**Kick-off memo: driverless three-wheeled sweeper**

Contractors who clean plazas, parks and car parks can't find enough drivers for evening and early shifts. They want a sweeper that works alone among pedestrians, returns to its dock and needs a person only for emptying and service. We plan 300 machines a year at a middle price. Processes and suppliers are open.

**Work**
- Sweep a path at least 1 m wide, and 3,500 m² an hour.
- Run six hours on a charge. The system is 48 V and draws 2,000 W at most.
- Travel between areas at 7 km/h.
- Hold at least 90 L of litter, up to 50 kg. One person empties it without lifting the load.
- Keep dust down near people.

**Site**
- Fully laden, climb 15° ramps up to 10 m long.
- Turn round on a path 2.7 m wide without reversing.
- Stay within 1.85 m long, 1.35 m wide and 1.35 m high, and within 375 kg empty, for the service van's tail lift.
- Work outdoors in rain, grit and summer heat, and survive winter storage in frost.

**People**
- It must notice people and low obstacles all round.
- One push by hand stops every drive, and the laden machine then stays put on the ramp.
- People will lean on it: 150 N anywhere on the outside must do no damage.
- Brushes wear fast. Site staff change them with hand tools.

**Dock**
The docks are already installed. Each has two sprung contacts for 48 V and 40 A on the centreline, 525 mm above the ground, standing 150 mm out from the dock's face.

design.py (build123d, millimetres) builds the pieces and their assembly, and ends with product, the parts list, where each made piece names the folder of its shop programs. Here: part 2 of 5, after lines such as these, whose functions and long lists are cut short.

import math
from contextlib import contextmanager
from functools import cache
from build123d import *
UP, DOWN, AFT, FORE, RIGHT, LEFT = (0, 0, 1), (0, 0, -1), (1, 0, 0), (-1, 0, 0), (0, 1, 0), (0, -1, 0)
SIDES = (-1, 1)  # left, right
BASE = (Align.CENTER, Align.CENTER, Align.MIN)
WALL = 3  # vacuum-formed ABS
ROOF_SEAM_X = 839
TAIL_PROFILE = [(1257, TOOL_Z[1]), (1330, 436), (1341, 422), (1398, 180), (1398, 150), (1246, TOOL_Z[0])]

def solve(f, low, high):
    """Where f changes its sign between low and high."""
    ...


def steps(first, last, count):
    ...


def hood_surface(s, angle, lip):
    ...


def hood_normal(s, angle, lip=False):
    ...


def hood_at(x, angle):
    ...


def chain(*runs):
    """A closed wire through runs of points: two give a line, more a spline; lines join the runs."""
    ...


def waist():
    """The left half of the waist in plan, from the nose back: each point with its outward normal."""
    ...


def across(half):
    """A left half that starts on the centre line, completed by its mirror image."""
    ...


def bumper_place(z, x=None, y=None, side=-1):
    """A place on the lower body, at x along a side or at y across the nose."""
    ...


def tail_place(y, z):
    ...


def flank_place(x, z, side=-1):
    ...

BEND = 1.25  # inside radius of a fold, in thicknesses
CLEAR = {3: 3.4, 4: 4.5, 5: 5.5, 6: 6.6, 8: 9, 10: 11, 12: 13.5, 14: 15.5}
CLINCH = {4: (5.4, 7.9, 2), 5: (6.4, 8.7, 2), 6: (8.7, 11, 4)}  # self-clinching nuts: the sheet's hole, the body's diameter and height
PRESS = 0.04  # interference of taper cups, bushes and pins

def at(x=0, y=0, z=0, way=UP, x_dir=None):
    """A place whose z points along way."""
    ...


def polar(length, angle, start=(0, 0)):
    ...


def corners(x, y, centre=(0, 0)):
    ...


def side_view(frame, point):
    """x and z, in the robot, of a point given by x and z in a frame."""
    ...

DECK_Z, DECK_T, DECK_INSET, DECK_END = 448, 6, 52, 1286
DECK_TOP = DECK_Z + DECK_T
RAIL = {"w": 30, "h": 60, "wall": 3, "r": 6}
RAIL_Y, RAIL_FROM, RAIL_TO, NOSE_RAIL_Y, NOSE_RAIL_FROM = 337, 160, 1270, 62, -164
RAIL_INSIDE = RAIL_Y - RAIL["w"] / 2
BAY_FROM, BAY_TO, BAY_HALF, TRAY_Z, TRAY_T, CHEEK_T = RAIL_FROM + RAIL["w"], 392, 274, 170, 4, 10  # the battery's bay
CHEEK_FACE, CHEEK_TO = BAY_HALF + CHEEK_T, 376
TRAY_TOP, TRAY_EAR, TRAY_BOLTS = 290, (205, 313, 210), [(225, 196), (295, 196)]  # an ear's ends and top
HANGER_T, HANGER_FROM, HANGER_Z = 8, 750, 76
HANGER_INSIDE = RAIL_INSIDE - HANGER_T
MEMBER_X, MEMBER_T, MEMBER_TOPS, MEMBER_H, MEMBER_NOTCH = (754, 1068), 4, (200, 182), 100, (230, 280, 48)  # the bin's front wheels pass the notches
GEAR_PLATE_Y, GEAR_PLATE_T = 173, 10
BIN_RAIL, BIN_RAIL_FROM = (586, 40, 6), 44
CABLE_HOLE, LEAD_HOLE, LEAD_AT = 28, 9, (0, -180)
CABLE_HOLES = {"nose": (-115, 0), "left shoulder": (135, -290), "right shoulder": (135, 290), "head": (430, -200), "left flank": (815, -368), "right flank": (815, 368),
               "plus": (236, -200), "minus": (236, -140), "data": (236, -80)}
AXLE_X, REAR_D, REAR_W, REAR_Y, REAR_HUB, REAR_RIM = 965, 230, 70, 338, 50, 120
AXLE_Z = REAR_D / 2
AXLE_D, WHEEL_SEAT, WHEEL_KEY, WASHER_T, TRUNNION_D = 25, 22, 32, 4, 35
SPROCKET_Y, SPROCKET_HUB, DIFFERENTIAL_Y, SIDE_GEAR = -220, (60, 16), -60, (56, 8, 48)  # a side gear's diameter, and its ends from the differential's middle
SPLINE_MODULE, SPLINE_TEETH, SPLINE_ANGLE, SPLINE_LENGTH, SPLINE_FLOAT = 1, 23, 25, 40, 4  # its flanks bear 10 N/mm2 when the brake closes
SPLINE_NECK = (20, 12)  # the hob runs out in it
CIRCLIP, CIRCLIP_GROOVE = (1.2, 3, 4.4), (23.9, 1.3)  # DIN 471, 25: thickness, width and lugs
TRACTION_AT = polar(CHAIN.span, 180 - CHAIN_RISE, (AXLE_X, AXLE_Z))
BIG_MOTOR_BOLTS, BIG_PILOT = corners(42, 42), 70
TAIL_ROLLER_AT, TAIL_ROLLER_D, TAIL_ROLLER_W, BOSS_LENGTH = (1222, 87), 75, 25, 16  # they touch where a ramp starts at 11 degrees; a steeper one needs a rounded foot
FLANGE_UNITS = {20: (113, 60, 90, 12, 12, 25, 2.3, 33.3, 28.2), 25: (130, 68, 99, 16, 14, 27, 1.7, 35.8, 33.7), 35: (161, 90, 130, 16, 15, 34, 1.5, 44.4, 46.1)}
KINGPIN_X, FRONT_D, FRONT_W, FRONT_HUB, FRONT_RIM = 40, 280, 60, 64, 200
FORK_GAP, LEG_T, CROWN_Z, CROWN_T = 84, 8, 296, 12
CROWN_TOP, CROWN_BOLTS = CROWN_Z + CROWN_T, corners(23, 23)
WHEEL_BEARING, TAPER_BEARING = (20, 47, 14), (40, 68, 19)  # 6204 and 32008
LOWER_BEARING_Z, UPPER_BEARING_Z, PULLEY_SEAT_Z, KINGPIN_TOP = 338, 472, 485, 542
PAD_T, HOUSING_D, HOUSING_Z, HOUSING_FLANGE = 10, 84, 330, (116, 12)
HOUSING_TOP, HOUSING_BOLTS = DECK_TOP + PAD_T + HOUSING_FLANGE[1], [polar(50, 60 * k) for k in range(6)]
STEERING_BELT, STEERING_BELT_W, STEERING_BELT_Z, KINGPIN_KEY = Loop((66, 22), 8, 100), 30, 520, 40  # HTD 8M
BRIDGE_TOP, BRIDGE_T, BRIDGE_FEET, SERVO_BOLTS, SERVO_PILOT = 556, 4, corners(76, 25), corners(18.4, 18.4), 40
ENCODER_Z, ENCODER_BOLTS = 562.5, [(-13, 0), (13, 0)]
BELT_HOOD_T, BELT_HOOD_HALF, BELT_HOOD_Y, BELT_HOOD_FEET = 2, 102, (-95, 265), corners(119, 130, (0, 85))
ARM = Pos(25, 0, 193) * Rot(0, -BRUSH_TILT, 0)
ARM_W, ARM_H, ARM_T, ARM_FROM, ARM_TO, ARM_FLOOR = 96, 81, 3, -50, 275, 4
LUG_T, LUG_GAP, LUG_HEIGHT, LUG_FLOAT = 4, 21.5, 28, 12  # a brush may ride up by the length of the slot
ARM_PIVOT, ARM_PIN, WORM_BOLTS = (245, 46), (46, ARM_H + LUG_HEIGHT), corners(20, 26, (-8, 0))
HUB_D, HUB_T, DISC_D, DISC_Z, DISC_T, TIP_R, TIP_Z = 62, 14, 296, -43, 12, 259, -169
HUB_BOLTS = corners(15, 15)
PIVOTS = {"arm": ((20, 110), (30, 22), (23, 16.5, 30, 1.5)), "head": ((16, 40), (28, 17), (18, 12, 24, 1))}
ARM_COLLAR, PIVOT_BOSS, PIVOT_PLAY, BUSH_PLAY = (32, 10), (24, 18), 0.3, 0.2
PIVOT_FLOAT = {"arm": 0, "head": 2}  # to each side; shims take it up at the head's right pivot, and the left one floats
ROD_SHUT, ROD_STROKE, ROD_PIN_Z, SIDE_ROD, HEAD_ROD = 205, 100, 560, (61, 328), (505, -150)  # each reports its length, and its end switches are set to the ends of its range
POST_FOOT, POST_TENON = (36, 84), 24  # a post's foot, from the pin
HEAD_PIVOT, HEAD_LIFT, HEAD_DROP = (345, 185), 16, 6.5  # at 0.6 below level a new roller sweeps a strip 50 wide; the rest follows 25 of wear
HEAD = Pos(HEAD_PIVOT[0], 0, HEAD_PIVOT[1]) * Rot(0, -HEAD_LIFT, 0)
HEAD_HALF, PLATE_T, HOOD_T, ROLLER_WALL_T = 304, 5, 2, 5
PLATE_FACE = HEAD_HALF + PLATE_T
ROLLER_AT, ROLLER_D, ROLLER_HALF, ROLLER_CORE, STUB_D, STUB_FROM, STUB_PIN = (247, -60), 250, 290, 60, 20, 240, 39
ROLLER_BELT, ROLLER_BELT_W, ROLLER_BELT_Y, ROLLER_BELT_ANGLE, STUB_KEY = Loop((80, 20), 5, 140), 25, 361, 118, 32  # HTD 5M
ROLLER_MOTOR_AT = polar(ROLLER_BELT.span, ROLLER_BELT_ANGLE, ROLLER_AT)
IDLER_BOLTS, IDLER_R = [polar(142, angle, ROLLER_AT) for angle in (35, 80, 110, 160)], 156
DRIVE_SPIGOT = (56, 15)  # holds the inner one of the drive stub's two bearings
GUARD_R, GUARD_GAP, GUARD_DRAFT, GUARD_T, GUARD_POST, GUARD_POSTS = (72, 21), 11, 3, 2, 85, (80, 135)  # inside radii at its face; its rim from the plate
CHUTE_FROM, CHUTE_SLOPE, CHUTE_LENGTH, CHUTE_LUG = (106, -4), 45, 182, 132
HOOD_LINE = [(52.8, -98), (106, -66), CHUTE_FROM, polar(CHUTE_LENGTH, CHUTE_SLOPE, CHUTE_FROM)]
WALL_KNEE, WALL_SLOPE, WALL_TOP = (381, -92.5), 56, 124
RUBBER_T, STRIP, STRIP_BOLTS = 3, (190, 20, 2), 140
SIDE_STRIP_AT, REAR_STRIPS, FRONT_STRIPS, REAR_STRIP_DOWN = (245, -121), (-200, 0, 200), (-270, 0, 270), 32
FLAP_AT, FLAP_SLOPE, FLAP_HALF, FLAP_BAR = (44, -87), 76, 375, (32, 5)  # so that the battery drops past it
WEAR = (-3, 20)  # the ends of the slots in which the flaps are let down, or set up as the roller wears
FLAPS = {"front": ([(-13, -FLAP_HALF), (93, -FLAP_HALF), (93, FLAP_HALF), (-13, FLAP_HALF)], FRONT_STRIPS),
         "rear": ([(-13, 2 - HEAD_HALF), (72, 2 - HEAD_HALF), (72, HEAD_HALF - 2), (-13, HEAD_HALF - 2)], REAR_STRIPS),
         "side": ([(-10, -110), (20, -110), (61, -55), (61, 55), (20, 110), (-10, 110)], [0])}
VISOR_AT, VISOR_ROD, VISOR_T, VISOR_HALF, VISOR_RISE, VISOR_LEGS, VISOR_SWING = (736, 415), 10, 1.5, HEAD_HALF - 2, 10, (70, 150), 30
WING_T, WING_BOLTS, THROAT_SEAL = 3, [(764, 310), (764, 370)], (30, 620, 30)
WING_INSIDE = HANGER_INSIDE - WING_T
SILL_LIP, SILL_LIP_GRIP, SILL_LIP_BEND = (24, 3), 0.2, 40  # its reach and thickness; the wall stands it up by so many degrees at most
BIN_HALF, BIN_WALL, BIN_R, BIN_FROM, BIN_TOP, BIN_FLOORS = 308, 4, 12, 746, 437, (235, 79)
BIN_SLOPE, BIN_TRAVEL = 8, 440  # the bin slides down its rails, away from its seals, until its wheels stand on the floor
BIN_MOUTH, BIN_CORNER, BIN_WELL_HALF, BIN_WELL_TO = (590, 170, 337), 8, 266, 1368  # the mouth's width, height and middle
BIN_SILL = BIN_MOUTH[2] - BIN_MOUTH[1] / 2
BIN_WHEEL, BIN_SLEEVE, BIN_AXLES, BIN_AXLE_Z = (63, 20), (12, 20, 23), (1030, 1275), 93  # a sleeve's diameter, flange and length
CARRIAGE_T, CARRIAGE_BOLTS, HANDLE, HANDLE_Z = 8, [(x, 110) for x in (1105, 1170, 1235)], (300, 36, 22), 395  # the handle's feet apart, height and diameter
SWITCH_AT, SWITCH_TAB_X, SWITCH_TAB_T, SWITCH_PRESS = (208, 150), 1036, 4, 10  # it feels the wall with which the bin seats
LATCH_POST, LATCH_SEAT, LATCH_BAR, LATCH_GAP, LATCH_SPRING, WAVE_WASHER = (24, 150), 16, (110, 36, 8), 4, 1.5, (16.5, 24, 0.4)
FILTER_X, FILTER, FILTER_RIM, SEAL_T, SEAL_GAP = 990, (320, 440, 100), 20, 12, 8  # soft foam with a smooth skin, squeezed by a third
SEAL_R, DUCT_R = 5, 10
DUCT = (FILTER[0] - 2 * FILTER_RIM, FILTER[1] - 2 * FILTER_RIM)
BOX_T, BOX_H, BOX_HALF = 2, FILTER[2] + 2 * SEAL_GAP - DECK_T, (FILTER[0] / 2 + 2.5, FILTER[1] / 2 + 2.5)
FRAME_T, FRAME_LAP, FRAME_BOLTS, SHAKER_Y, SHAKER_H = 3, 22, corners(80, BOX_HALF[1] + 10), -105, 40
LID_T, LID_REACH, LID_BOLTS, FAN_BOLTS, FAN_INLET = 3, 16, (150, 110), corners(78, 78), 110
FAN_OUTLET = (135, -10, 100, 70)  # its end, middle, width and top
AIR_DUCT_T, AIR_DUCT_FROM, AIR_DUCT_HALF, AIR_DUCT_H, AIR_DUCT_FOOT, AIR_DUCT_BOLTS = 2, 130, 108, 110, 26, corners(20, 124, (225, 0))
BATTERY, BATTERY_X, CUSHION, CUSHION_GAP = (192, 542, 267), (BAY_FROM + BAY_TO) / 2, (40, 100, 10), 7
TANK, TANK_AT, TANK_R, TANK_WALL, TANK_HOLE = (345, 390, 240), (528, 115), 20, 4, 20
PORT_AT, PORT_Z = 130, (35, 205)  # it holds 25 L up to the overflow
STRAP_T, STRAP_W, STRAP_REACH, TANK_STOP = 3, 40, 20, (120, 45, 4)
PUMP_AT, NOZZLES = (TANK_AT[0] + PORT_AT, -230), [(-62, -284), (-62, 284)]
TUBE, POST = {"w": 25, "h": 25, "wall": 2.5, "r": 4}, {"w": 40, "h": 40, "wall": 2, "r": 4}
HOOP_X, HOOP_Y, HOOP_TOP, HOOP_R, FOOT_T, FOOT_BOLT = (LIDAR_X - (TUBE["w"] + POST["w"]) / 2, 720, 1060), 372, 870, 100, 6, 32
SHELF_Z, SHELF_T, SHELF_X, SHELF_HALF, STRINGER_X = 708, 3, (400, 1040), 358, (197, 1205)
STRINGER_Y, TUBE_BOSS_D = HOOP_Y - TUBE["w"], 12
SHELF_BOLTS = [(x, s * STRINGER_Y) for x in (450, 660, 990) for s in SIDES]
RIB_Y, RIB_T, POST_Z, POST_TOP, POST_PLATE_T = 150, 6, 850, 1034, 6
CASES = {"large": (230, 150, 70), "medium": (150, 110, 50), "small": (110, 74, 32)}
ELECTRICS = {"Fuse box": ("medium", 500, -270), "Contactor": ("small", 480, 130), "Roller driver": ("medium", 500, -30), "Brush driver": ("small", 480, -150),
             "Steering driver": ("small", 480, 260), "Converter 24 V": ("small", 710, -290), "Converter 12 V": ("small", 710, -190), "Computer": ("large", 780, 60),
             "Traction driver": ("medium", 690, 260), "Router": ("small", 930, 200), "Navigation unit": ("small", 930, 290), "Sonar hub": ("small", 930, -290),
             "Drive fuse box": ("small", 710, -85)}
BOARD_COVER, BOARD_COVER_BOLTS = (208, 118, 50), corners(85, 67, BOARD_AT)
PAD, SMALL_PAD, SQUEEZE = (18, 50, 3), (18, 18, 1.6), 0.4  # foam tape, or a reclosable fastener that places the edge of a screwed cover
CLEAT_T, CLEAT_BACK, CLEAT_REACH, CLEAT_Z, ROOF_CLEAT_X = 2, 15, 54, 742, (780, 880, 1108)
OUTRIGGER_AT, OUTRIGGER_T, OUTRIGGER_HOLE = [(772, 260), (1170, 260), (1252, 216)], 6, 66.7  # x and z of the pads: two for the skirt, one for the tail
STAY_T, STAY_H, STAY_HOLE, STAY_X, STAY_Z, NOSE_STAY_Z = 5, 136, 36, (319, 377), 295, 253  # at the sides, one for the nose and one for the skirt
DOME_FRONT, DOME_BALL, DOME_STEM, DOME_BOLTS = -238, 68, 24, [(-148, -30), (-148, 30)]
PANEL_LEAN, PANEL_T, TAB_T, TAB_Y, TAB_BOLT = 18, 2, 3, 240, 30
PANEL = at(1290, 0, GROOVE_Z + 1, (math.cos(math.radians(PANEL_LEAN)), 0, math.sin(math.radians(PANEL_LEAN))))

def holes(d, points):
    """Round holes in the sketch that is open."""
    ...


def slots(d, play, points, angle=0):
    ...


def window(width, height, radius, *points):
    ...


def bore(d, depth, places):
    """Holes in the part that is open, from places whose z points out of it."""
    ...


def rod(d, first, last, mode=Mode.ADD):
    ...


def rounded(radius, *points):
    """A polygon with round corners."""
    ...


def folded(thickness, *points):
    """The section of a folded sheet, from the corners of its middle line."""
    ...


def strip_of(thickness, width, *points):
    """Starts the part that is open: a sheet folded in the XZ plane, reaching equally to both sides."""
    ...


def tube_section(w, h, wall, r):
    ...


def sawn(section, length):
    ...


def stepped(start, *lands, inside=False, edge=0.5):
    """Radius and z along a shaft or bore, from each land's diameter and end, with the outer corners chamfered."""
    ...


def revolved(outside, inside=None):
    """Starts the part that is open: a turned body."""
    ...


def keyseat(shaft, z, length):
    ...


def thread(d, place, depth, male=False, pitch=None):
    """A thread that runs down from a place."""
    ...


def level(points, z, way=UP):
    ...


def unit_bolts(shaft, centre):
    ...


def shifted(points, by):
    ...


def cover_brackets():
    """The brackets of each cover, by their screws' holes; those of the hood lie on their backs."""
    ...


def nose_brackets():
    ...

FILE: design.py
def cleat_on(point, normal, way):
    """A cleat under a point of the skin; its x is the way that the frame's face looks."""
    normal = (normal - Vector(way) * normal.dot(Vector(way))).normalized()
    return at(*(point - normal * WALL), normal, way)


@cache
def hoop_cleat(x, side):
    z = CLEAT_Z
    for _ in range(3):
        skin = flank_place(x + TUBE["w"] / 2 + CLEAT_BACK, z, side)
        z = CLEAT_Z + (abs(skin.origin.Y) - HOOP_Y) * skin.z_dir.Z / abs(skin.z_dir.Y)
    return cleat_on(skin.origin, skin.z_dir, AFT)


@cache
def roof_cleat(x, side):
    y = RIB_Y + RIB_T / 2 + CLEAT_BACK
    angle = solve(lambda a: hood_surface(hood_at(x, 22), a, False).Y + y, 10, 35)
    point, normal = (f(hood_at(x, angle), angle, x > ROOF_SEAM_X) for f in (hood_surface, hood_normal))
    return cleat_on(Vector(point.X, side * y, point.Z), normal, (0, side, 0))


def low_cleat(z, **station):
    """On the lower body; it lies under its outrigger or stay, and is screwed from below."""
    skin = bumper_place(z, **station)
    return cleat_on(skin.origin, skin.z_dir, DOWN)


def outriggers(side):
    """Each one's place on the hanger, with x pointing out, and its cleat."""
    return [(at(x, side * RAIL_INSIDE, z + CLEAT_BACK, x_dir=(0, side, 0)), low_cleat(z, x=x, side=side)) for x, z in OUTRIGGER_AT]


@cache
def stays(side):
    """The same for the stays: on a nose rail's end, and on a side rail."""
    front, flank = low_cleat(NOSE_STAY_Z, y=NOSE_RAIL_Y + 2, side=side), [low_cleat(STAY_Z, x=x, side=side) for x in STAY_X]
    return [(at(NOSE_RAIL_FROM, cleat_hole(front).Y, front.position.Z + CLEAT_BACK, x_dir=FORE), front)] + [
        (at(cleat_hole(cleat).X, side * (RAIL_Y + RAIL["w"] / 2), STAY_Z + CLEAT_BACK, x_dir=(0, side, 0)), cleat) for cleat in flank]


def cleat_hole(cleat):
    return (cleat * Pos(-CLEAT_BACK, 0, -CLEAT_REACH)).position


def panel_back(z):
    """The x of the rear panel's back at a height."""
    foot = (PANEL * Pos(0, 0, -PANEL_T)).position
    return foot.X - (z - foot.Z) * math.tan(math.radians(PANEL_LEAN))


def panel_tabs():
    """Where the back of the rear panel meets the deck and the stringers."""
    return [Pos(panel_back(z), s * y, z) for y, z in ((TAB_Y, DECK_TOP), (STRINGER_Y, SHELF_Z)) for s in SIDES]


def lug_rows(y):
    return [y + s * (LUG_GAP + LUG_T) / 2 for s in SIDES]


def rod_posts():
    return [(x, row) for x, y in (SIDE_ROD, (SIDE_ROD[0], -SIDE_ROD[1]), HEAD_ROD) for row in lug_rows(y)]


def strap_bolts():
    return [(0, s * (TANK[1] / 2 + STRAP_T + STRAP_REACH)) for s in SIDES]


def case_bolts(size):
    length, width, _ = CASES[size]
    return [(s * (length / 2 + 7), 0) for s in SIDES] if size == "small" else corners(length / 2 + 7, width / 2 - 12)


def shelf_nuts():
    return [p for size, *centre in ELECTRICS.values() for p in shifted(case_bolts(size), centre)] + BOARD_COVER_BOLTS


def case_sockets(size):
    length, width, _ = CASES[size]
    count = length // 18
    return [(17 * (k - (count - 1) / 2), s * (width / 2 - 10)) for k in range(count) for s in SIDES]


def lid_bolts():
    return corners(BOX_HALF[0] + LID_REACH, LID_BOLTS[0]) + corners(LID_BOLTS[1], BOX_HALF[1] + LID_REACH)


# ---------------------------------------------------------------- chassis, MIG welded
def make_deck():
    edge = across([Vector(p.X, p.Y) - n * DECK_INSET for p, n in waist()])
    spot = lambda place: tuple(place.position)[:2]
    with BuildPart() as deck:
        with BuildSketch():
            add(Face(chain(edge, [Vector(DECK_END, edge[-1].Y), Vector(DECK_END, edge[0].Y)])))
            window(*(2 * half - BOX_T for half in BOX_HALF), 4, (FILTER_X, 0))
            window(96, 40, 10, *[(SIDE_ROD[0] - 16, s * SIDE_ROD[1]) for s in SIDES])
            window(108, 40, 10, (HEAD_ROD[0] - 20, HEAD_ROD[1]))
            with Locations(*shifted(rod_posts(), (sum(POST_FOOT) / 2, 0))):
                Rectangle(POST_TENON + 0.5, LUG_T + 0.5, mode=Mode.SUBTRACT)
            holes(HOUSING_D + 2, [(KINGPIN_X, 0)])
            holes(CABLE_HOLE, CABLE_HOLES.values())
            holes(6, shifted(BRIDGE_FEET, (KINGPIN_X, STEERING_BELT.span)) + [p for x in HOOP_X for p in corners(FOOT_BOLT, HOOP_Y, (x, 0))] + NOZZLES)
            holes(6, [spot(place) for places in (nose_brackets(), *cover_brackets().values()) for place in places])
            holes(5, DOME_BOLTS + shifted(BELT_HOOD_FEET, (KINGPIN_X, 0)) + corners(32, 40, PUMP_AT) + shifted(strap_bolts(), TANK_AT) + shifted(FRAME_BOLTS, (FILTER_X, 0)))
        extrude(amount=DECK_T, dir=UP)
    return deck.part


def make_side_rail():
    return sawn(RAIL, RAIL_TO - RAIL_FROM)


def make_cross_rail():
    return sawn(RAIL, 2 * RAIL_INSIDE)


def make_nose_rail():
    return sawn(RAIL, RAIL_FROM - NOSE_RAIL_FROM)


def make_steering_pad():
    with BuildPart() as pad:
        with BuildSketch():
            RectangleRounded(140, 160, 12)
            holes(HOUSING_D + 0.4, [(0, 0)])
            holes(8, HOUSING_BOLTS)
        extrude(amount=PAD_T)
    return pad.part


def make_cheek():
    sill, ear_end = TRAY_Z + 10, TRAY_EAR[1] + 5
    with BuildPart() as cheek:
        with BuildSketch(Plane.XZ):
            add(rounded(3, (BAY_FROM, DECK_Z), (BAY_FROM, sill), (ear_end, sill), (ear_end + 8, sill - 20), (CHEEK_TO, sill - 20), (CHEEK_TO, DECK_Z)))
            window(90, 100, 20, ((BAY_FROM + CHEEK_TO) / 2, 360))
            holes(PIVOT_BOSS[0] + 0.3, [HEAD_PIVOT])
            holes(PIVOTS["arm"][0][0] + 0.3, [side_view(ARM, ARM_PIVOT)])
            holes(8, TRAY_BOLTS)
        extrude(amount=CHEEK_T / 2, both=True)
    return cheek.part


def make_battery_tray():
    """Hangs on the cheeks by its ears; with the machine on stands 200 high, a jack lets it down with the battery."""
    front, rear, floor, ear = BAY_FROM + TRAY_T / 2, BAY_TO - TRAY_T / 2, TRAY_Z + TRAY_T / 2, CHEEK_FACE + TRAY_T / 2
    with BuildPart() as tray:
        strip_of(TRAY_T, 2 * BAY_HALF - 2, (front, TRAY_TOP), (front, floor), (rear, floor), (rear, TRAY_TOP))
        with BuildSketch(Plane.YZ.offset(TRAY_EAR[0])):
            add(folded(TRAY_T, (-ear, TRAY_EAR[2]), (-ear, floor), (ear, floor), (ear, TRAY_EAR[2])))
        extrude(amount=TRAY_EAR[1] - TRAY_EAR[0], dir=AFT)
        bore(CLEAR[8], TRAY_T, tray_screws())
        bore(20, TRAY_T, level([(BATTERY_X, s * 220) for s in SIDES], TRAY_Z, DOWN))  # drains
    return tray.part


def tray_screws():
    return [at(x, s * (CHEEK_FACE + TRAY_T), z, (0, s, 0)) for x, z in TRAY_BOLTS for s in SIDES]


def make_hanger():
    with BuildPart() as hanger:
        with BuildSketch(Plane.XZ):
            add(rounded(6, (HANGER_FROM, 435), (HANGER_FROM, HANGER_Z), (1180, HANGER_Z), (1200, 68), (1250, 68), (1285, HANGER_Z + 4), (1355, 130), (1355, 160), (1285, 200), (1255, 435)))
            window(96, 84, 20, TRACTION_AT)  # reaches the motor's screws
            window(150, 120, 25, (870, 300))
            window(120, 120, 25, (1070, 300))
            slots(42, 60, [(AXLE_X, AXLE_Z - 30)], 90)  # the axle comes from below
            holes(CLEAR[5], WING_BOLTS)
            holes(CLEAR[14], unit_bolts(AXLE_D, (AXLE_X, AXLE_Z)))
            holes(CLEAR[10], [TAIL_ROLLER_AT])
        extrude(amount=HANGER_T / 2, both=True)
    return hanger.part


def make_cross_member():
    """Its top is its origin."""
    near, far, height = MEMBER_NOTCH
    with BuildPart() as member:
        strip_of(MEMBER_T, 2 * HANGER_INSIDE, (0, -MEMBER_H), (0, -MEMBER_T / 2), (36, -MEMBER_T / 2))
        with BuildSketch(Plane.YZ):
            with Locations(*[(s * (near + far) / 2, -MEMBER_H) for s in SIDES]):
                RectangleRounded(far - near, 2 * height, 8)
            with Locations((-SWITCH_AT[0], SWITCH_AT[1] - MEMBER_TOPS[1])):
                Circle(5.5)  # for the switch's plunger
        extrude(amount=MEMBER_T, both=True, mode=Mode.SUBTRACT)
    return member.part


def make_gear_plate():
    front, rear, (high, low) = MEMBER_X[0] + MEMBER_T / 2, MEMBER_X[1] - MEMBER_T / 2, (top - MEMBER_T for top in MEMBER_TOPS)
    with BuildPart() as plate:
        with BuildSketch(Plane.XZ):
            add(rounded(8, (front, high), (front, HANGER_Z), (rear, HANGER_Z), (rear, low), (rear - 50, low), (TRACTION_AT[0] + 70, high)))
            slots(44, 60, [(AXLE_X, AXLE_Z - 30)], 90)  # the differential comes from below
            slots(30, 60, [(TRACTION_AT[0], TRACTION_AT[1] - 30)], 90)  # and so does the motor
            holes(CLEAR[14], unit_bolts(TRUNNION_D, (AXLE_X, AXLE_Z)))
            slots(BIG_PILOT + 0.4, 6, [TRACTION_AT])  # the motor slides to tighten the chain
            slots(CLEAR[8], 6, shifted(BIG_MOTOR_BOLTS, TRACTION_AT))
        extrude(amount=GEAR_PLATE_T / 2, both=True)
    return plate.part


def make_bin_rail():
    with BuildPart() as rail:
        with BuildSketch():
            RectangleRounded(*BIN_RAIL[:2], 3, align=(Align.MIN, Align.CENTER))
        extrude(amount=-BIN_RAIL[2])
    return rail.part


def make_outrigger():
    with BuildPart() as outrigger:
        with BuildSketch():
            add(rounded(2, (0, -22), (OUTRIGGER_HOLE + 14, -16), (OUTRIGGER_HOLE + 14, 16), (0, 22)))
            holes(6, [(OUTRIGGER_HOLE, 0)])
        extrude(amount=OUTRIGGER_T)
    return outrigger.part


def make_stay():
    with BuildPart() as stay:
        strip_of(STAY_T, PAD[1], (STAY_T / 2, STAY_H), (STAY_T / 2, STAY_T / 2), (STAY_HOLE + 14, STAY_T / 2))
        bore(6, STAY_T, [Pos(STAY_HOLE, 0, STAY_T)])
    return stay.part


def make_rod_post():
    """Reaches over a push rod's gearbox to its upper pin."""
    foot, (front, rear) = DECK_TOP - ROD_PIN_Z, POST_FOOT
    with BuildPart() as post:
        with BuildSketch(Plane.XZ):
            add(rounded(3, (-13, -5), (-5, -12), (front, -7), (front, foot), (rear, foot), (front + 20, 14), (-13, 14)))
            with Locations(((front + rear) / 2, foot)):
                Rectangle(POST_TENON, 2 * (DECK_T - 0.5))
            holes(8.3, [(0, 0)])
        extrude(amount=LUG_T / 2, both=True)
    return post.part


def roller_boss_profile():
    return stepped(0, (24, BOSS_LENGTH)), None


def make_roller_boss():
    with BuildPart() as boss:
        revolved(*roller_boss_profile())
        rod(10, 0, BOSS_LENGTH, Mode.SUBTRACT)
    return boss.part


def pivot_boss_profile():
    return stepped(0, PIVOT_BOSS), None


def make_pivot_boss():
    with BuildPart() as boss:
        revolved(*pivot_boss_profile())
        rod(12, 0, PIVOT_BOSS[1], Mode.SUBTRACT)
    return boss.part


def arm_pin_profile():
    """The spigot lies in the cheek, and the collar is welded to it."""
    d, length = PIVOTS["arm"][0]
    return stepped(-CHEEK_T, (d, 0), ARM_COLLAR, (d - 0.04, ARM_COLLAR[1] + length)), None


def make_arm_pin():
    with BuildPart() as pin:
        revolved(*arm_pin_profile())
        bore(8, 22, [Pos(0, 0, arm_pin_profile()[0][-1][1])])
    return pin.part


def latch_post_profile():
    """Its seat is as long as the bar and the wave washer at its working height together."""
    return stepped(-LATCH_POST[1], (LATCH_POST[0], 0), (LATCH_SEAT, LATCH_SPRING + LATCH_BAR[2])), None


def make_latch_post():
    with BuildPart() as post:
        revolved(*latch_post_profile())
        bore(8, 18, [Pos(0, 0, LATCH_SPRING + LATCH_BAR[2])])
    return post.part


def make_latch_bar():
    """Balanced, so that only a hand turns it; it holds 600 N, where a full bin on a slope of 15 degrees pulls with 220."""
    with BuildPart() as bar:
        with BuildSketch():
            SlotOverall(*LATCH_BAR[:2])
            holes(LATCH_SEAT + 0.3, [(0, 0)])
        extrude(amount=LATCH_BAR[2])
    return bar.part


def make_switch_tab():
    with BuildPart() as tab:
        with BuildSketch(Plane.YZ):
            with Locations((0, MEMBER_TOPS[1] - MEMBER_T - SWITCH_AT[1])):
                RectangleRounded(36, 44, 2, align=(Align.CENTER, Align.MAX))
            holes(12.5, [(0, 0)])
        extrude(amount=SWITCH_TAB_T)
    return tab.part


def make_panel_tab():
    lean = 90 + PANEL_LEAN
    knee = (-TAB_T / 2 / math.tan(math.radians((180 - lean) / 2)), TAB_T / 2)
    with BuildPart() as tab:
        strip_of(TAB_T, 22, (-42, knee[1]), knee, polar(TAB_BOLT + 12, lean, knee))
        bore(CLINCH[6][0], TAB_T, [tab_hole()])
    return tab.part


def tab_hole():
    return Rot(0, -PANEL_LEAN, 0) * at(0, 0, TAB_BOLT, AFT)


# ---------------------------------------------------------------- flaps round the roller; the front one shows behind the side brushes
def front_flap_place():
    """On the bar's front face, x pointing down it."""
    return Pos(FLAP_AT[0], 0, FLAP_AT[1]) * Rot(0, FLAP_SLOPE, 0) * at(way=DOWN)


def flap_bar_back():
    """The upper and the lower edge of the bar's back."""
    return [side_view(front_flap_place(), (s * FLAP_BAR[0] / 2, -FLAP_BAR[1])) for s in SIDES]


def strip_bolts(middles):
    return [(0, y + s * STRIP_BOLTS / 2) for y in middles for s in SIDES]


def make_flap_bar():
    with BuildPart() as bar:
        with BuildSketch():
            RectangleRounded(FLAP_BAR[0], 2 * FLAP_HALF, 5)
            holes(5, strip_bolts(FRONT_STRIPS))
        extrude(amount=-FLAP_BAR[1])
    return bar.part


def rubber_sheet(outline, strips):
    """Hangs along x from its screws."""
    with BuildPart() as rubber:
        with BuildSketch():
            add(rounded(RUBBER_T, *outline))
            slots(CLEAR[5], WEAR[1] - WEAR[0], shifted(strip_bolts(strips), (sum(WEAR) / 2, 0)))
        extrude(amount=RUBBER_T, dir=UP)
    return rubber.part


def make_front_flap():
    return rubber_sheet(*FLAPS["front"])


def make_rear_flap():
    return rubber_sheet(*FLAPS["rear"])


def make_side_flap():
    return rubber_sheet(*FLAPS["side"])


def make_clamp_strip():
    with BuildPart() as strip:
        with BuildSketch():
            RectangleRounded(STRIP[1], STRIP[0], 3)
            holes(CLEAR[5], strip_bolts([0]))
        extrude(amount=STRIP[2])
    return strip.part


# ---------------------------------------------------------------- rear axle
def half_shaft_profile(side):
    """z runs outward from the wheel's shoulder; the inner end lies in its side gear."""
    inner = side * DIFFERENTIAL_Y + SIDE_GEAR[1] + SPLINE_FLOAT - REAR_Y
    return stepped(inner, (AXLE_D, 0), (WHEEL_SEAT, REAR_HUB - 0.5)), None


def circlip_seat():
    """On a half shaft, at the inner end of its wheel bearing."""
    return HANGER_INSIDE - FLANGE_UNITS[AXLE_D][7] - REAR_Y


def spline_section(play=0):
    """Involute teeth, 2.25 modules deep."""
    pitch, angle = SPLINE_MODULE * SPLINE_TEETH / 2, math.radians(SPLINE_ANGLE)
    root, tip = pitch - 1.25 * SPLINE_MODULE + play, pitch + SPLINE_MODULE + play
    pressure = lambda r: math.acos(min(pitch * math.cos(angle) / r, 1))
    involute = lambda r: math.tan(pressure(r)) - pressure(r)
    half = lambda r: 90 / SPLINE_TEETH + math.degrees(involute(pitch) - involute(r) + play / pitch)
    with BuildSketch(mode=Mode.PRIVATE) as section:
        with BuildLine():
            for middle in steps(0, 360, SPLINE_TEETH + 1)[:-1]:
                rising, falling = ([polar(r, middle + s * half(r)) for r in (root, pitch, tip)] for s in SIDES)
                ThreePointArc(rising)
                ThreePointArc(rising[2], polar(tip, middle), falling[2])
                ThreePointArc(falling)
                Line(falling[0], polar(root, middle + 360 / SPLINE_TEETH - half(root)))
        make_face()
    return section.sketch


def half_shaft(side):
    (_, inner), *_, (_, end) = half_shaft_profile(side)[0]
    with BuildPart() as shaft:
        revolved(*half_shaft_profile(side))
        with BuildSketch(Plane.XY.offset(inner)):
            Circle(AXLE_D)
            add(spline_section(), mode=Mode.SUBTRACT)
        extrude(amount=SPLINE_LENGTH, mode=Mode.SUBTRACT)
        for (d, width), z in ((SPLINE_NECK, inner + SPLINE_LENGTH), (CIRCLIP_GROOVE, circlip_seat() - CIRCLIP_GROOVE[1])):
            with BuildSketch(Plane.XY.offset(z)):
                Circle(AXLE_D)
                holes(d, [(0, 0)])
            extrude(amount=width, mode=Mode.SUBTRACT)
        keyseat(WHEEL_SEAT, REAR_HUB / 2, WHEEL_KEY)
        bore(8, 22, [Pos(0, 0, end)])
    return shaft.part


def make_short_half_shaft():
    return half_shaft(-1)


def make_long_half_shaft():
    return half_shaft(1)


def make_end_washer():
    with BuildPart() as washer:
        with BuildSketch():
            Circle(19)
            holes(CLEAR[8], [(0, 0)])
        extrude(amount=WASHER_T)
    return washer.part


# ---------------------------------------------------------------- steering
def make_fork_leg():
    with BuildPart() as leg:
        with BuildSketch(Plane.XZ):
            with BuildLine():
                top = CROWN_Z - FRONT_D / 2
                Polyline(polar(36, 185), (-50, top), (50, top), polar(36, -5))
                ThreePointArc(polar(36, -5), (0, -36), polar(36, 185))
            make_face()
            holes(CLEAR[12], [(0, 0)])
        extrude(amount=LEG_T / 2, both=True)
    return leg.part


def make_fork_crown():
    with BuildPart() as crown:
        with BuildSketch():
            RectangleRounded(120, FORK_GAP + 2 * LEG_T + 20, 10)
            holes(30.3, [(0, 0)])
            holes(CLEAR[8], CROWN_BOLTS)
        extrude(amount=CROWN_T)
    return crown.part


def front_axle_profile():
    collar = FRONT_HUB / 2 - WHEEL_BEARING[2]
    return stepped(0.1 - FORK_GAP / 2, (WHEEL_BEARING[0], -collar), (26, collar), (WHEEL_BEARING[0], FORK_GAP / 2 - 0.1)), None


def make_front_axle():
    with BuildPart() as axle:
        revolved(*front_axle_profile())
        bore(12, 23, [at(z=s * (FORK_GAP / 2 - 0.1), way=(0, 0, s)) for s in SIDES])
    return axle.part


def axle_spacer_profile():
    length = (FORK_GAP - FRONT_HUB) / 2
    return stepped(0, (27, length), edge=0.3), [(WHEEL_BEARING[0] / 2 + 0.25, z) for z in (0, length)]


def make_axle_spacer():
    with BuildPart() as spacer:
        revolved(*axle_spacer_profile())
    return spacer.part


def kingpin_profile():
    """The cones slide on, so that the nut can set their preload."""
    return stepped(CROWN_TOP - 8, (30, CROWN_TOP), (84, CROWN_TOP + 14), (48, LOWER_BEARING_Z), (TAPER_BEARING[0] - 0.03, PULLEY_SEAT_Z), (30, KINGPIN_TOP), edge=1), None


KINGPIN_THREAD = thread(TAPER_BEARING[0], Pos(0, 0, PULLEY_SEAT_Z), PULLEY_SEAT_Z - UPPER_BEARING_Z + 2, male=True, pitch=1.5)


def make_kingpin():
    with BuildPart() as kingpin:
        revolved(*kingpin_profile())
        keyseat(30, STEERING_BELT_Z - 4, KINGPIN_KEY)
        bore(8, 14, level(CROWN_BOLTS, CROWN_TOP, DOWN))
    return kingpin.part


def steering_housing_profile(stock=0):
    """The cups' seats are P6; stock is what is left in them to grind."""
    seat, width = TAPER_BEARING[1] - PRESS - stock, TAPER_BEARING[2]
    return (stepped(HOUSING_Z, (HOUSING_D, HOUSING_TOP - HOUSING_FLANGE[1]), (HOUSING_FLANGE[0], HOUSING_TOP), edge=1),
            stepped(HOUSING_Z, (seat, LOWER_BEARING_Z + width), (60, UPPER_BEARING_Z - width), (seat, HOUSING_TOP), inside=True, edge=1))


def make_steering_housing():
    with BuildPart() as housing:
        revolved(*steering_housing_profile())
        bore(CLEAR[8], HOUSING_FLANGE[1], level(HOUSING_BOLTS, HOUSING_TOP))
    return housing.part


def make_servo_bridge():
    foot, top = BRIDGE_T / 2, BRIDGE_TOP - DECK_TOP - BRIDGE_T / 2
    with BuildPart() as bridge:
        strip_of(BRIDGE_T, 84, (-90, foot), (-52, foot), (-52, top), (52, top), (52, foot), (90, foot))
        with BuildSketch():
            with Locations(*BRIDGE_FEET):
                SlotCenterToCenter(8, CLEAR[6], rotation=90)  # the bridge slides to tighten the belt
        extrude(amount=BRIDGE_T, mode=Mode.SUBTRACT)
        bore(SERVO_PILOT + 0.3, BRIDGE_T, [Pos(0, 0, top + foot)])
        bore(CLEAR[5], BRIDGE_T, level(SERVO_BOLTS, top + foot))
    return bridge.part


def make_belt_hood():
    """Shuts in the steering belt and the upper bearing, and carries the encoder."""
    foot, leg, (near, far) = BELT_HOOD_T / 2, BELT_HOOD_HALF, BELT_HOOD_Y
    top = ENCODER_Z - DECK_TOP + foot
    with BuildPart() as hood:
        with BuildSketch(Plane.XZ.offset(-near)):
            add(folded(BELT_HOOD_T, (-leg - 26, foot), (-leg, foot), (-leg, top), (leg, top), (leg, foot), (leg + 26, foot)))
        extrude(amount=far - near, dir=RIGHT)
        with BuildSketch(Plane.YZ):
            add(folded(BELT_HOOD_T, (near - 6, 3), (near - 6, top), (far + 6, top), (far + 6, 3)))
        extrude(amount=leg - 6, both=True)
        bore(CLEAR[5], BELT_HOOD_T, level(BELT_HOOD_FEET, BELT_HOOD_T))
        for d, points in ((CLEAR[3], ENCODER_BOLTS), (11, [(0, 0)])):
            bore(d, BELT_HOOD_T, level(points, top + foot))
        with BuildSketch(Plane.XY.offset(top)):
            with Locations((0, STEERING_BELT.span)):
                RectangleRounded(70, 76, 6)  # the servo stands through it
        extrude(amount=BELT_HOOD_T, both=True, mode=Mode.SUBTRACT)
    return hood.part


# ---------------------------------------------------------------- side brush arms
def make_brush_arm():
    leg, web = ARM_W / 2 - ARM_T / 2, ARM_H - ARM_T / 2
    with BuildPart() as arm:
        with BuildSketch(Plane.YZ.offset(ARM_FROM)):
            add(folded(ARM_T, (-leg, ARM_FLOOR), (-leg, web), (leg, web), (leg, ARM_FLOOR)))
        extrude(amount=ARM_TO - ARM_FROM, dir=AFT)
        bore(PIVOTS["arm"][1][0] + 0.3, ARM_W, [at(ARM_PIVOT[0], ARM_W / 2, ARM_PIVOT[1], RIGHT)])
        bore(CLEAR[6], ARM_T, level(WORM_BOLTS, ARM_H))
        bore(CABLE_HOLE, ARM_T, [Pos(ARM_PIVOT[0] - 40, 0, ARM_H)])
    return arm.part


def make_arm_end():
    with BuildPart() as end:
        with BuildSketch(Plane.YZ):
            with Locations((0, ARM_FLOOR)):
                Rectangle(ARM_W, ARM_H - ARM_FLOOR, align=(Align.CENTER, Align.MIN))
        extrude(amount=-ARM_T)
        fillet(end.edges().filter_by(Axis.X).group_by(Axis.Z)[-1], (BEND + 1) * ARM_T)
    return end.part


def make_arm_floor():
    """Keeps string and bags from the gearbox's seal."""
    with BuildPart() as floor:
        with BuildSketch():
            RectangleRounded(2 * (8 - ARM_FROM), ARM_W + 10, 4)
            holes(22, [(0, 0)])
            holes(CLEAR[6], WORM_BOLTS)
        extrude(amount=ARM_FLOOR)
    return floor.part


def pivot_profile(name):
    """Leaves room on the pin for two bushes' flanges and some play."""
    (_, pin), (outside, hollow), (seat, depth, _, flange) = PIVOTS[name]
    length = pin - 2 * (flange + PIVOT_FLOAT[name]) - PIVOT_PLAY
    return stepped(0, (outside, length)), stepped(0, (seat, depth + 1), (hollow, length - depth - 1), (seat, length), inside=True)


def pivot_tube(name):
    with BuildPart() as tube:
        revolved(*pivot_profile(name))
    return tube.part


def make_arm_pivot():
    return pivot_tube("arm")


def make_head_pivot():
    return pivot_tube("head")


def make_lug():
    """The pin is its origin; the weight hangs at the top of the slot."""
    with BuildPart() as plate:
        with BuildSketch(Plane.XZ):
            add(rounded(2, (-18, -LUG_HEIGHT), (18, -LUG_HEIGHT), (13, 13), (-13, 13)))
            slots(8.3, LUG_FLOAT, [(0, -LUG_FLOAT / 2)], 90)
        extrude(amount=LUG_T / 2, both=True)
    return plate.part


def brush_hub_profile():
    return stepped(-DISC_T + 2, (30, 0), (HUB_D, HUB_T)), stepped(-DISC_T + 2, (20, HUB_T), inside=True)


def make_brush_hub():
    with BuildPart() as hub:
        revolved(*brush_hub_profile())
        bore(6, HUB_T, level(HUB_BOLTS, HUB_T))
        bore(6, HUB_D, [at(HUB_D / 2, 0, HUB_T / 2, AFT)])  # for the spring pin
    return hub.part


# ---------------------------------------------------------------- sweeping head
def head_outline(bottom, top):
    """A side plate: the lobe round the pivot, the flap bar's seat and the outlet, with the given corners between them."""
    upper, lower = flap_bar_back()
    return rounded(8, (-24, -24), polar(-34, -FLAP_SLOPE, upper), polar(6, -FLAP_SLOPE, lower), (112, -135), *bottom, (387, -96), (387, 110), (379, 155), (225, 199), *top, (-24, 24))


def roller_holes(d):
    holes(d, [ROLLER_AT])
    holes(CLEAR[10], unit_bolts(STUB_D, ROLLER_AT))
    holes(5, [(SIDE_STRIP_AT[0] + y, SIDE_STRIP_AT[1]) for _, y in strip_bolts([0])])


def roller_motor_bolts():
    """The flange lies square to the chute."""
    return [polar(math.hypot(*BIG_MOTOR_BOLTS[0]), CHUTE_SLOPE + 45 + 90 * k, ROLLER_MOTOR_AT) for k in range(4)]

def make_head_plate():
    motor = ROLLER_MOTOR_AT
    with BuildPart() as plate:
        with BuildSketch(Plane.XZ):
            add(head_outline([(350, -138)], [polar(84, angle, motor) for angle in (90, 180)]))
            holes(PIVOTS["head"][1][0] + 0.3, [(0, 0)])
            roller_holes(DRIVE_SPIGOT[0] + 0.3)
            holes(5, [polar(x, ROLLER_BELT_ANGLE, ROLLER_AT) for x in GUARD_POSTS])
            slots(BIG_PILOT + 0.4, 6, [motor], ROLLER_BELT_ANGLE)  # the motor slides to tighten the belt
            slots(CLEAR[8], 6, roller_motor_bolts(), ROLLER_BELT_ANGLE)
        extrude(amount=PLATE_T / 2, both=True)
    return plate.part


def make_arch_plate():
    """The left side of the head; the roller slides out through it."""
    with BuildPart() as plate:
        with BuildSketch(Plane.XZ):
            add(head_outline([(200, -135), (300, -96)], [(180, 150)]))
            holes(PIVOTS["head"][1][0] + 0.3, [(0, 0)])
            holes(ROLLER_D + 6, [ROLLER_AT])
            holes(5, IDLER_BOLTS)
        extrude(amount=PLATE_T / 2, both=True)
    return plate.part


def make_idler_plate():
    with BuildPart() as plate:
        with BuildSketch(Plane.XZ):
            add(rounded(10, (112, -135), (350, -138), (382, -96), *(polar(IDLER_R, angle, ROLLER_AT) for angle in (33, 80, 110, 160))))
            roller_holes(36)
            holes(CLEAR[5], IDLER_BOLTS)
        extrude(amount=PLATE_T / 2, both=True)
    return plate.part


def guard_body(depth):
    """About the roller, with x along the belt and z out from the head's plate."""
    far, sections = ROLLER_BELT.span + 3, []
    for z in (GUARD_GAP - 20, GUARD_POST + GUARD_T - depth):
        large, small = (r + GUARD_T - depth + (GUARD_POST - z) * math.tan(math.radians(GUARD_DRAFT)) for r in GUARD_R)
        leave = math.degrees(math.acos((large - small) / far))
        a, b, c, d, e, f = ((*polar(r, angle, (x, 0)), z) for r, x, angles in ((large, 0, (leave, 180, -leave)), (small, far, (-leave, 0, leave))) for angle in angles)
        sections.append(Wire([Edge.make_three_point_arc(a, b, c), Edge.make_line(c, d), Edge.make_three_point_arc(d, e, f), Edge.make_line(f, a)]))
    with BuildPart() as body:
        add(Solid.make_loft(sections, ruled=True))
        fillet(body.edges().group_by(Axis.Z)[-1], 7 - depth)
    return body.part


def guard_screws():
    return level([(x, 0) for x in GUARD_POSTS], GUARD_POST + GUARD_T)


def make_belt_guard():
    with BuildPart() as guard:
        add(guard_body(0))
        add(guard_body(GUARD_T), mode=Mode.SUBTRACT)
        split(bisect_by=Plane.XY.offset(GUARD_GAP))
        bore(CLEAR[5], 2 * GUARD_T, guard_screws())
    return guard.part


def make_roller_hood():
    """Its chute throws the litter over the roller and its wall."""
    with BuildPart() as hood:
        strip_of(HOOD_T, 2 * HEAD_HALF, *HOOD_LINE)
    return hood.part


def rear_flap_place(out=0):
    return Pos(WALL_KNEE[0], 0, WALL_KNEE[1]) * Rot(0, 180 - WALL_SLOPE, 0) * Pos(REAR_STRIP_DOWN, 0, ROLLER_WALL_T / 2 + out)


def make_roller_wall():
    with BuildPart() as wall:
        strip_of(ROLLER_WALL_T, 2 * HEAD_HALF, polar(REAR_STRIP_DOWN + 14, 180 + WALL_SLOPE, WALL_KNEE), WALL_KNEE, (WALL_KNEE[0], WALL_TOP))
        bore(5, ROLLER_WALL_T, [rear_flap_place() * Pos(*p) for p in strip_bolts(REAR_STRIPS)])
    return wall.part


def make_visor():
    """About its rod. It lies on the chute's end by its weight, and leads the litter into the bin; its ears keep it between the wings."""
    root = polar((VISOR_ROD + VISOR_T) / 2, 270 - VISOR_RISE)
    knee = polar(VISOR_LEGS[0], 180 - VISOR_RISE, root)
    x, z = shifted([side_view(HEAD, polar(HOOD_T / 2, CHUTE_SLOPE + 90, HOOD_LINE[-1]))], (-VISOR_AT[0] - knee[0], -VISOR_AT[1] - knee[1]))[0]
    slope = math.degrees(math.atan2(z, x) - math.asin(VISOR_T / 2 / math.hypot(x, z)))
    with BuildPart() as visor:
        strip_of(VISOR_T, 2 * VISOR_HALF, polar(-5, 180 - VISOR_RISE, root), knee, polar(VISOR_LEGS[1], slope, knee))
        with Locations(Pos(root[0], 0, root[1]) * Rot(0, VISOR_RISE, 0)):
            Box(10, 2 * WING_INSIDE - 2, VISOR_T)
    return visor.part


def make_visor_rod():
    with BuildPart() as bar:
        rod(VISOR_ROD, 0.5 - HANGER_INSIDE, HANGER_INSIDE - 0.5)
    return bar.part


def make_wing():
    """Laps the head's side plate and the bin, and clears the idler plate."""
    with BuildPart() as wing:
        with BuildSketch(Plane.XZ):
            add(rounded(3, (778, DECK_Z - 2), (700, DECK_Z - 2), (620, 372), (620, 348), (700, 332), (724, 290), (738, 228), (778, 228)))
            holes(VISOR_ROD + 0.4, [VISOR_AT])
            holes(5, WING_BOLTS)
        extrude(amount=WING_T / 2, both=True)
    return wing.part


def stub_profile(driven):
    return stepped(0, (STUB_D, (ROLLER_BELT_Y + 27 if driven else PLATE_FACE + PLATE_T + 37) - STUB_FROM), edge=1), None


def stub(driven):
    """The roller slides on until its slot takes the pin."""
    with BuildPart() as shaft:
        revolved(*stub_profile(driven))
        bore(8, STUB_D, [at(STUB_D / 2, 0, STUB_PIN, AFT)])
        if driven:
            keyseat(STUB_D, ROLLER_BELT_Y + 4 - STUB_FROM, STUB_KEY)
    return shaft.part


def make_drive_stub():
    return stub(True)


def make_idler_stub():
    return stub(False)


# ---------------------------------------------------------------- bin, filter box and tank
def bin_body(depth):
    """A drawer of 100 L that hangs by its shoulders. Its floor falls to a well behind the axle, and its rear face is flush with the tail."""
    step, (shoulder, floor), end = MEMBER_X[1] + MEMBER_T / 2, BIN_FLOORS, TAIL_PROFILE[3]
    drawer = [(BIN_FROM, BIN_TOP), (BIN_FROM, shoulder), (end[0], shoulder - (end[0] - BIN_FROM) * math.tan(math.radians(BIN_SLOPE))), end, (tail_place(0, BIN_TOP).origin.X, BIN_TOP)]
    well = [(step, shoulder), (step, floor), (BIN_WELL_TO - 66, floor), (BIN_WELL_TO, floor + 48), (BIN_WELL_TO, shoulder)]
    with BuildPart() as body:
        for outline, half in ((drawer, BIN_HALF), (well, BIN_WELL_HALF)):
            with BuildPart() as room:
                with BuildSketch(Plane.XZ):
                    add(rounded(BIN_R + 2, *outline))
                    if depth:
                        offset(amount=-depth)
                extrude(amount=half - depth, both=True)
                fillet(room.faces().filter_by(Plane.XZ).edges(), BIN_R - depth)
        fillet([edge for edge in body.edges() if creased(body.part, edge)], 6 + depth)
    return body.part


def creased(solid, edge):
    first, second = (face.normal_at(edge @ 0.5) for face in solid.faces() if any(edge.is_same(e) for e in face.edges()))
    return first.get_angle(second) > 5


def carriage_screws():
    """On the outside of the well."""
    return [at(x, s * BIN_WELL_HALF, z, (0, s, 0)) for s in SIDES for x, z in CARRIAGE_BOLTS]


def handle_feet():
    return level([(s * HANDLE[0] / 2, 0) for s in SIDES], 0)


def bin_holes():
    return carriage_screws() + [tail_place(0, HANDLE_Z).location * foot for foot in handle_feet()]


def make_bin():
    with BuildPart() as hopper:
        add(bin_body(0))
        add(bin_body(BIN_WALL), mode=Mode.SUBTRACT)
        for face, size in ((at(FILTER_X, 0, BIN_TOP), DUCT), (at(BIN_FROM, 0, BIN_MOUTH[2], FORE), BIN_MOUTH[:2])):
            with BuildSketch(face):
                RectangleRounded(*size, BIN_CORNER)
            extrude(amount=-2 * BIN_WALL, mode=Mode.SUBTRACT)
        bore(CLEAR[8], 2 * BIN_WALL, bin_holes())
    return hopper.part


def sill_lip_section():
    """x and z from the sill's front edge."""
    (reach, thickness), front, back = SILL_LIP, SILL_LIP_GRIP, BIN_WALL - SILL_LIP_GRIP
    return [(-2, -4), (front, -4), (front, 0), (back, 0), (back, -3), (BIN_WALL + 2, -3), (BIN_WALL + 2, 2), (thickness - 2, 2), (-reach, reach + thickness), (-reach, reach), (-2, 2)]


def make_sill_lip():
    """Clips over the sill and wipes the roller wall; what falls short slides down it into the bin."""
    with BuildPart() as lip:
        with BuildSketch(Plane((BIN_FROM, 0, BIN_SILL), x_dir=AFT, z_dir=LEFT)):
            Polygon(*sill_lip_section(), align=None)
        extrude(amount=BIN_MOUTH[0] / 2 - BIN_CORNER, both=True)
    return lip.part


def make_carriage_plate():
    """Its wheels stand ahead of and behind the load. The bin is rolled away, and tipped over the front ones to empty it."""
    (front, rear), (first, top), low = BIN_AXLES, CARRIAGE_BOLTS[0], BIN_AXLE_Z - 14
    with BuildPart() as plate:
        with BuildSketch(Plane.XZ):
            add(rounded(8, (front - 14, low), (rear + 14, low), (rear + 14, top + 14), (first - 20, top + 14), (first - 45, low + 28), (front - 14, low + 28)))
            holes(8, CARRIAGE_BOLTS + [(x, BIN_AXLE_Z) for x in BIN_AXLES])
        extrude(amount=CARRIAGE_T / 2, both=True)
    return plate.part


def make_filter_frame():
    """With the bin out, it is unscrewed from the deck and comes down with the filter."""
    with BuildPart() as frame:
        with BuildSketch():
            RectangleRounded(*(2 * half + FRAME_LAP * 2 for half in BOX_HALF), 12)
            window(*DUCT, DUCT_R, (0, 0))
            holes(CLEAR[5], FRAME_BOLTS)
        extrude(amount=-FRAME_T)
    return frame.part


def air_duct_end(height):
    """From the filter's middle, at a height over its lid."""
    return round(panel_back(DECK_TOP + BOX_H + LID_T + height) - FILTER_X - 1)


def make_air_duct():
    """Stands on the filter's lid, which is its floor, and leads the fan's damp air to the vents, past the electrics."""
    (_, middle, width, outlet), leg, foot, top = FAN_OUTLET, AIR_DUCT_HALF, AIR_DUCT_T / 2, AIR_DUCT_H - AIR_DUCT_T / 2
    low, high = air_duct_end(6), air_duct_end(AIR_DUCT_H)
    with BuildPart() as duct:
        with BuildSketch(Plane.YZ.offset(AIR_DUCT_FROM)):
            add(folded(AIR_DUCT_T, (-leg - AIR_DUCT_FOOT, foot), (-leg, foot), (-leg, top), (leg, top), (leg, foot), (leg + AIR_DUCT_FOOT, foot)))
        extrude(amount=low - AIR_DUCT_FROM, dir=AFT)
        strip_of(AIR_DUCT_T, 2 * leg - 12, (AIR_DUCT_FROM - 4, 0.5), (AIR_DUCT_FROM - 4, top), (high, top))
        with BuildSketch(Plane.XZ):
            Polygon((low, 6), (low, AIR_DUCT_H), (high, AIR_DUCT_H), (high, AIR_DUCT_H - 6), align=None)
        extrude(amount=leg + AIR_DUCT_T, both=True, mode=Mode.SUBTRACT)
        with BuildSketch(Plane.YZ.offset(AIR_DUCT_FROM - 4)):
            with Locations((middle, 0)):
                RectangleRounded(width + 2, 2 * outlet + 2, 2)
        extrude(amount=AIR_DUCT_T, both=True, mode=Mode.SUBTRACT)
        bore(CLEAR[5], AIR_DUCT_T, level(AIR_DUCT_BOLTS, AIR_DUCT_T))
    return duct.part


def make_dust_seal():
    with BuildPart() as seal:
        with BuildSketch():
            RectangleRounded(*FILTER[:2], SEAL_R)
            window(*DUCT, DUCT_R, (0, 0))
        extrude(amount=SEAL_T)
    return seal.part


def filter_wall(length, bolts):
    with BuildPart() as wall:
        strip_of(BOX_T, length, (0, 0), (0, BOX_H - BOX_T / 2), (LID_REACH + 10, BOX_H - BOX_T / 2))
        bore(CLINCH[5][0], BOX_T, level([(LID_REACH, s * bolts) for s in SIDES], BOX_H))
    return wall.part


def make_long_filter_wall():
    return filter_wall(2 * BOX_HALF[1] - BOX_T, LID_BOLTS[0])


def make_short_filter_wall():
    return filter_wall(2 * BOX_HALF[0] + BOX_T, LID_BOLTS[1])


def make_filter_lid():
    with BuildPart() as lid:
        with BuildSketch():
            RectangleRounded(*(2 * (half + LID_REACH + 10) for half in BOX_HALF), 20)
            RectangleRounded(air_duct_end(0), 2 * (AIR_DUCT_HALF + AIR_DUCT_FOOT), 6, align=(Align.MIN, Align.CENTER))
            holes(CLEAR[5], lid_bolts())
            holes(FAN_INLET, [(0, 0)])
            holes(CLINCH[5][0], FAN_BOLTS + AIR_DUCT_BOLTS)
            holes(LEAD_HOLE, [LEAD_AT])  # the shaker's lead
        extrude(amount=LID_T)
    return lid.part


def tank_body(depth):
    with BuildPart() as body:
        with Locations((0, 0, depth)):
            Box(*(size - 2 * depth for size in TANK), align=BASE)
        fillet(body.edges(), TANK_R - depth)
    return body.part


def tank_ports():
    """Inlet, outlet, the overflow that vents it, and the level sensor. The filler passes 4 L/min, which the overflow takes with 0.04 bar."""
    return [at(TANK[0] / 2, PORT_AT, PORT_Z[1], AFT), *(at(PORT_AT, -TANK[1] / 2, z, LEFT) for z in PORT_Z), at(TANK[0] / 2, -PORT_AT, PORT_Z[0], AFT)]


def make_water_tank():
    with BuildPart() as tank:
        add(tank_body(0))
        add(tank_body(TANK_WALL), mode=Mode.SUBTRACT)
        bore(TANK_HOLE, 2 * TANK_WALL, tank_ports())
    return tank.part


def make_tank_stop():
    with BuildPart() as stop:
        with BuildSketch(Plane.YZ):
            RectangleRounded(*TANK_STOP[:2], 3, align=(Align.CENTER, Align.MIN))
        extrude(amount=TANK_STOP[2] / 2, both=True)
    return stop.part


def make_tank_strap():
    leg, foot, top = TANK[1] / 2 + STRAP_T / 2 + 0.5, STRAP_T / 2, TANK[2] + CUSHION_GAP + STRAP_T / 2
    with BuildPart() as band:
        with BuildSketch(Plane.YZ):
            add(folded(STRAP_T, (-leg - STRAP_REACH - 12, foot), (-leg, foot), (-leg, top), (leg, top), (leg, foot), (leg + STRAP_REACH + 12, foot)))
        extrude(amount=STRAP_W / 2, both=True)
        bore(CLEAR[5], STRAP_T, level(strap_bolts(), STRAP_T))
    return band.part


# ---------------------------------------------------------------- upper frame, MIG welded
def make_hoop():
    foot = DECK_TOP + FOOT_T
    with BuildPart() as hoop:
        with BuildLine():
            FilletPolyline((0, -HOOP_Y, foot), (0, -HOOP_Y, HOOP_TOP), (0, HOOP_Y, HOOP_TOP), (0, HOOP_Y, foot), radius=HOOP_R)
        sweep(Pos(0, -HOOP_Y, foot) * tube_section(**TUBE))
        bore(TUBE_BOSS_D, TUBE["w"], [at(TUBE["w"] / 2, s * HOOP_Y, CLEAT_Z, AFT) for s in SIDES])
    return hoop.part


def tube_boss_profile():
    return stepped(-TUBE["w"], (TUBE_BOSS_D - 0.1, 0)), None


def make_tube_boss():
    """Welded through a tube, so that a screw finds solid thread."""
    with BuildPart() as boss:
        revolved(*tube_boss_profile())
        rod(6, -TUBE["w"], 0, Mode.SUBTRACT)
    return boss.part


def make_hoop_foot():
    with BuildPart() as foot:
        with BuildSketch():
            RectangleRounded(2 * FOOT_BOLT + 26, 36, 5)
            holes(CLEAR[6], [(s * FOOT_BOLT, 0) for s in SIDES])
            holes(9, [(0, 0)])  # vents the tube
        extrude(amount=FOOT_T)
    return foot.part


def make_stringer():
    with BuildPart() as stringer:
        add(sawn(TUBE, STRINGER_X[1] - STRINGER_X[0]))
        bore(TUBE_BOSS_D, TUBE["h"], [Pos(x - STRINGER_X[0], 0, TUBE["h"] / 2) for x, _ in SHELF_BOLTS[::2]])
    return stringer.part
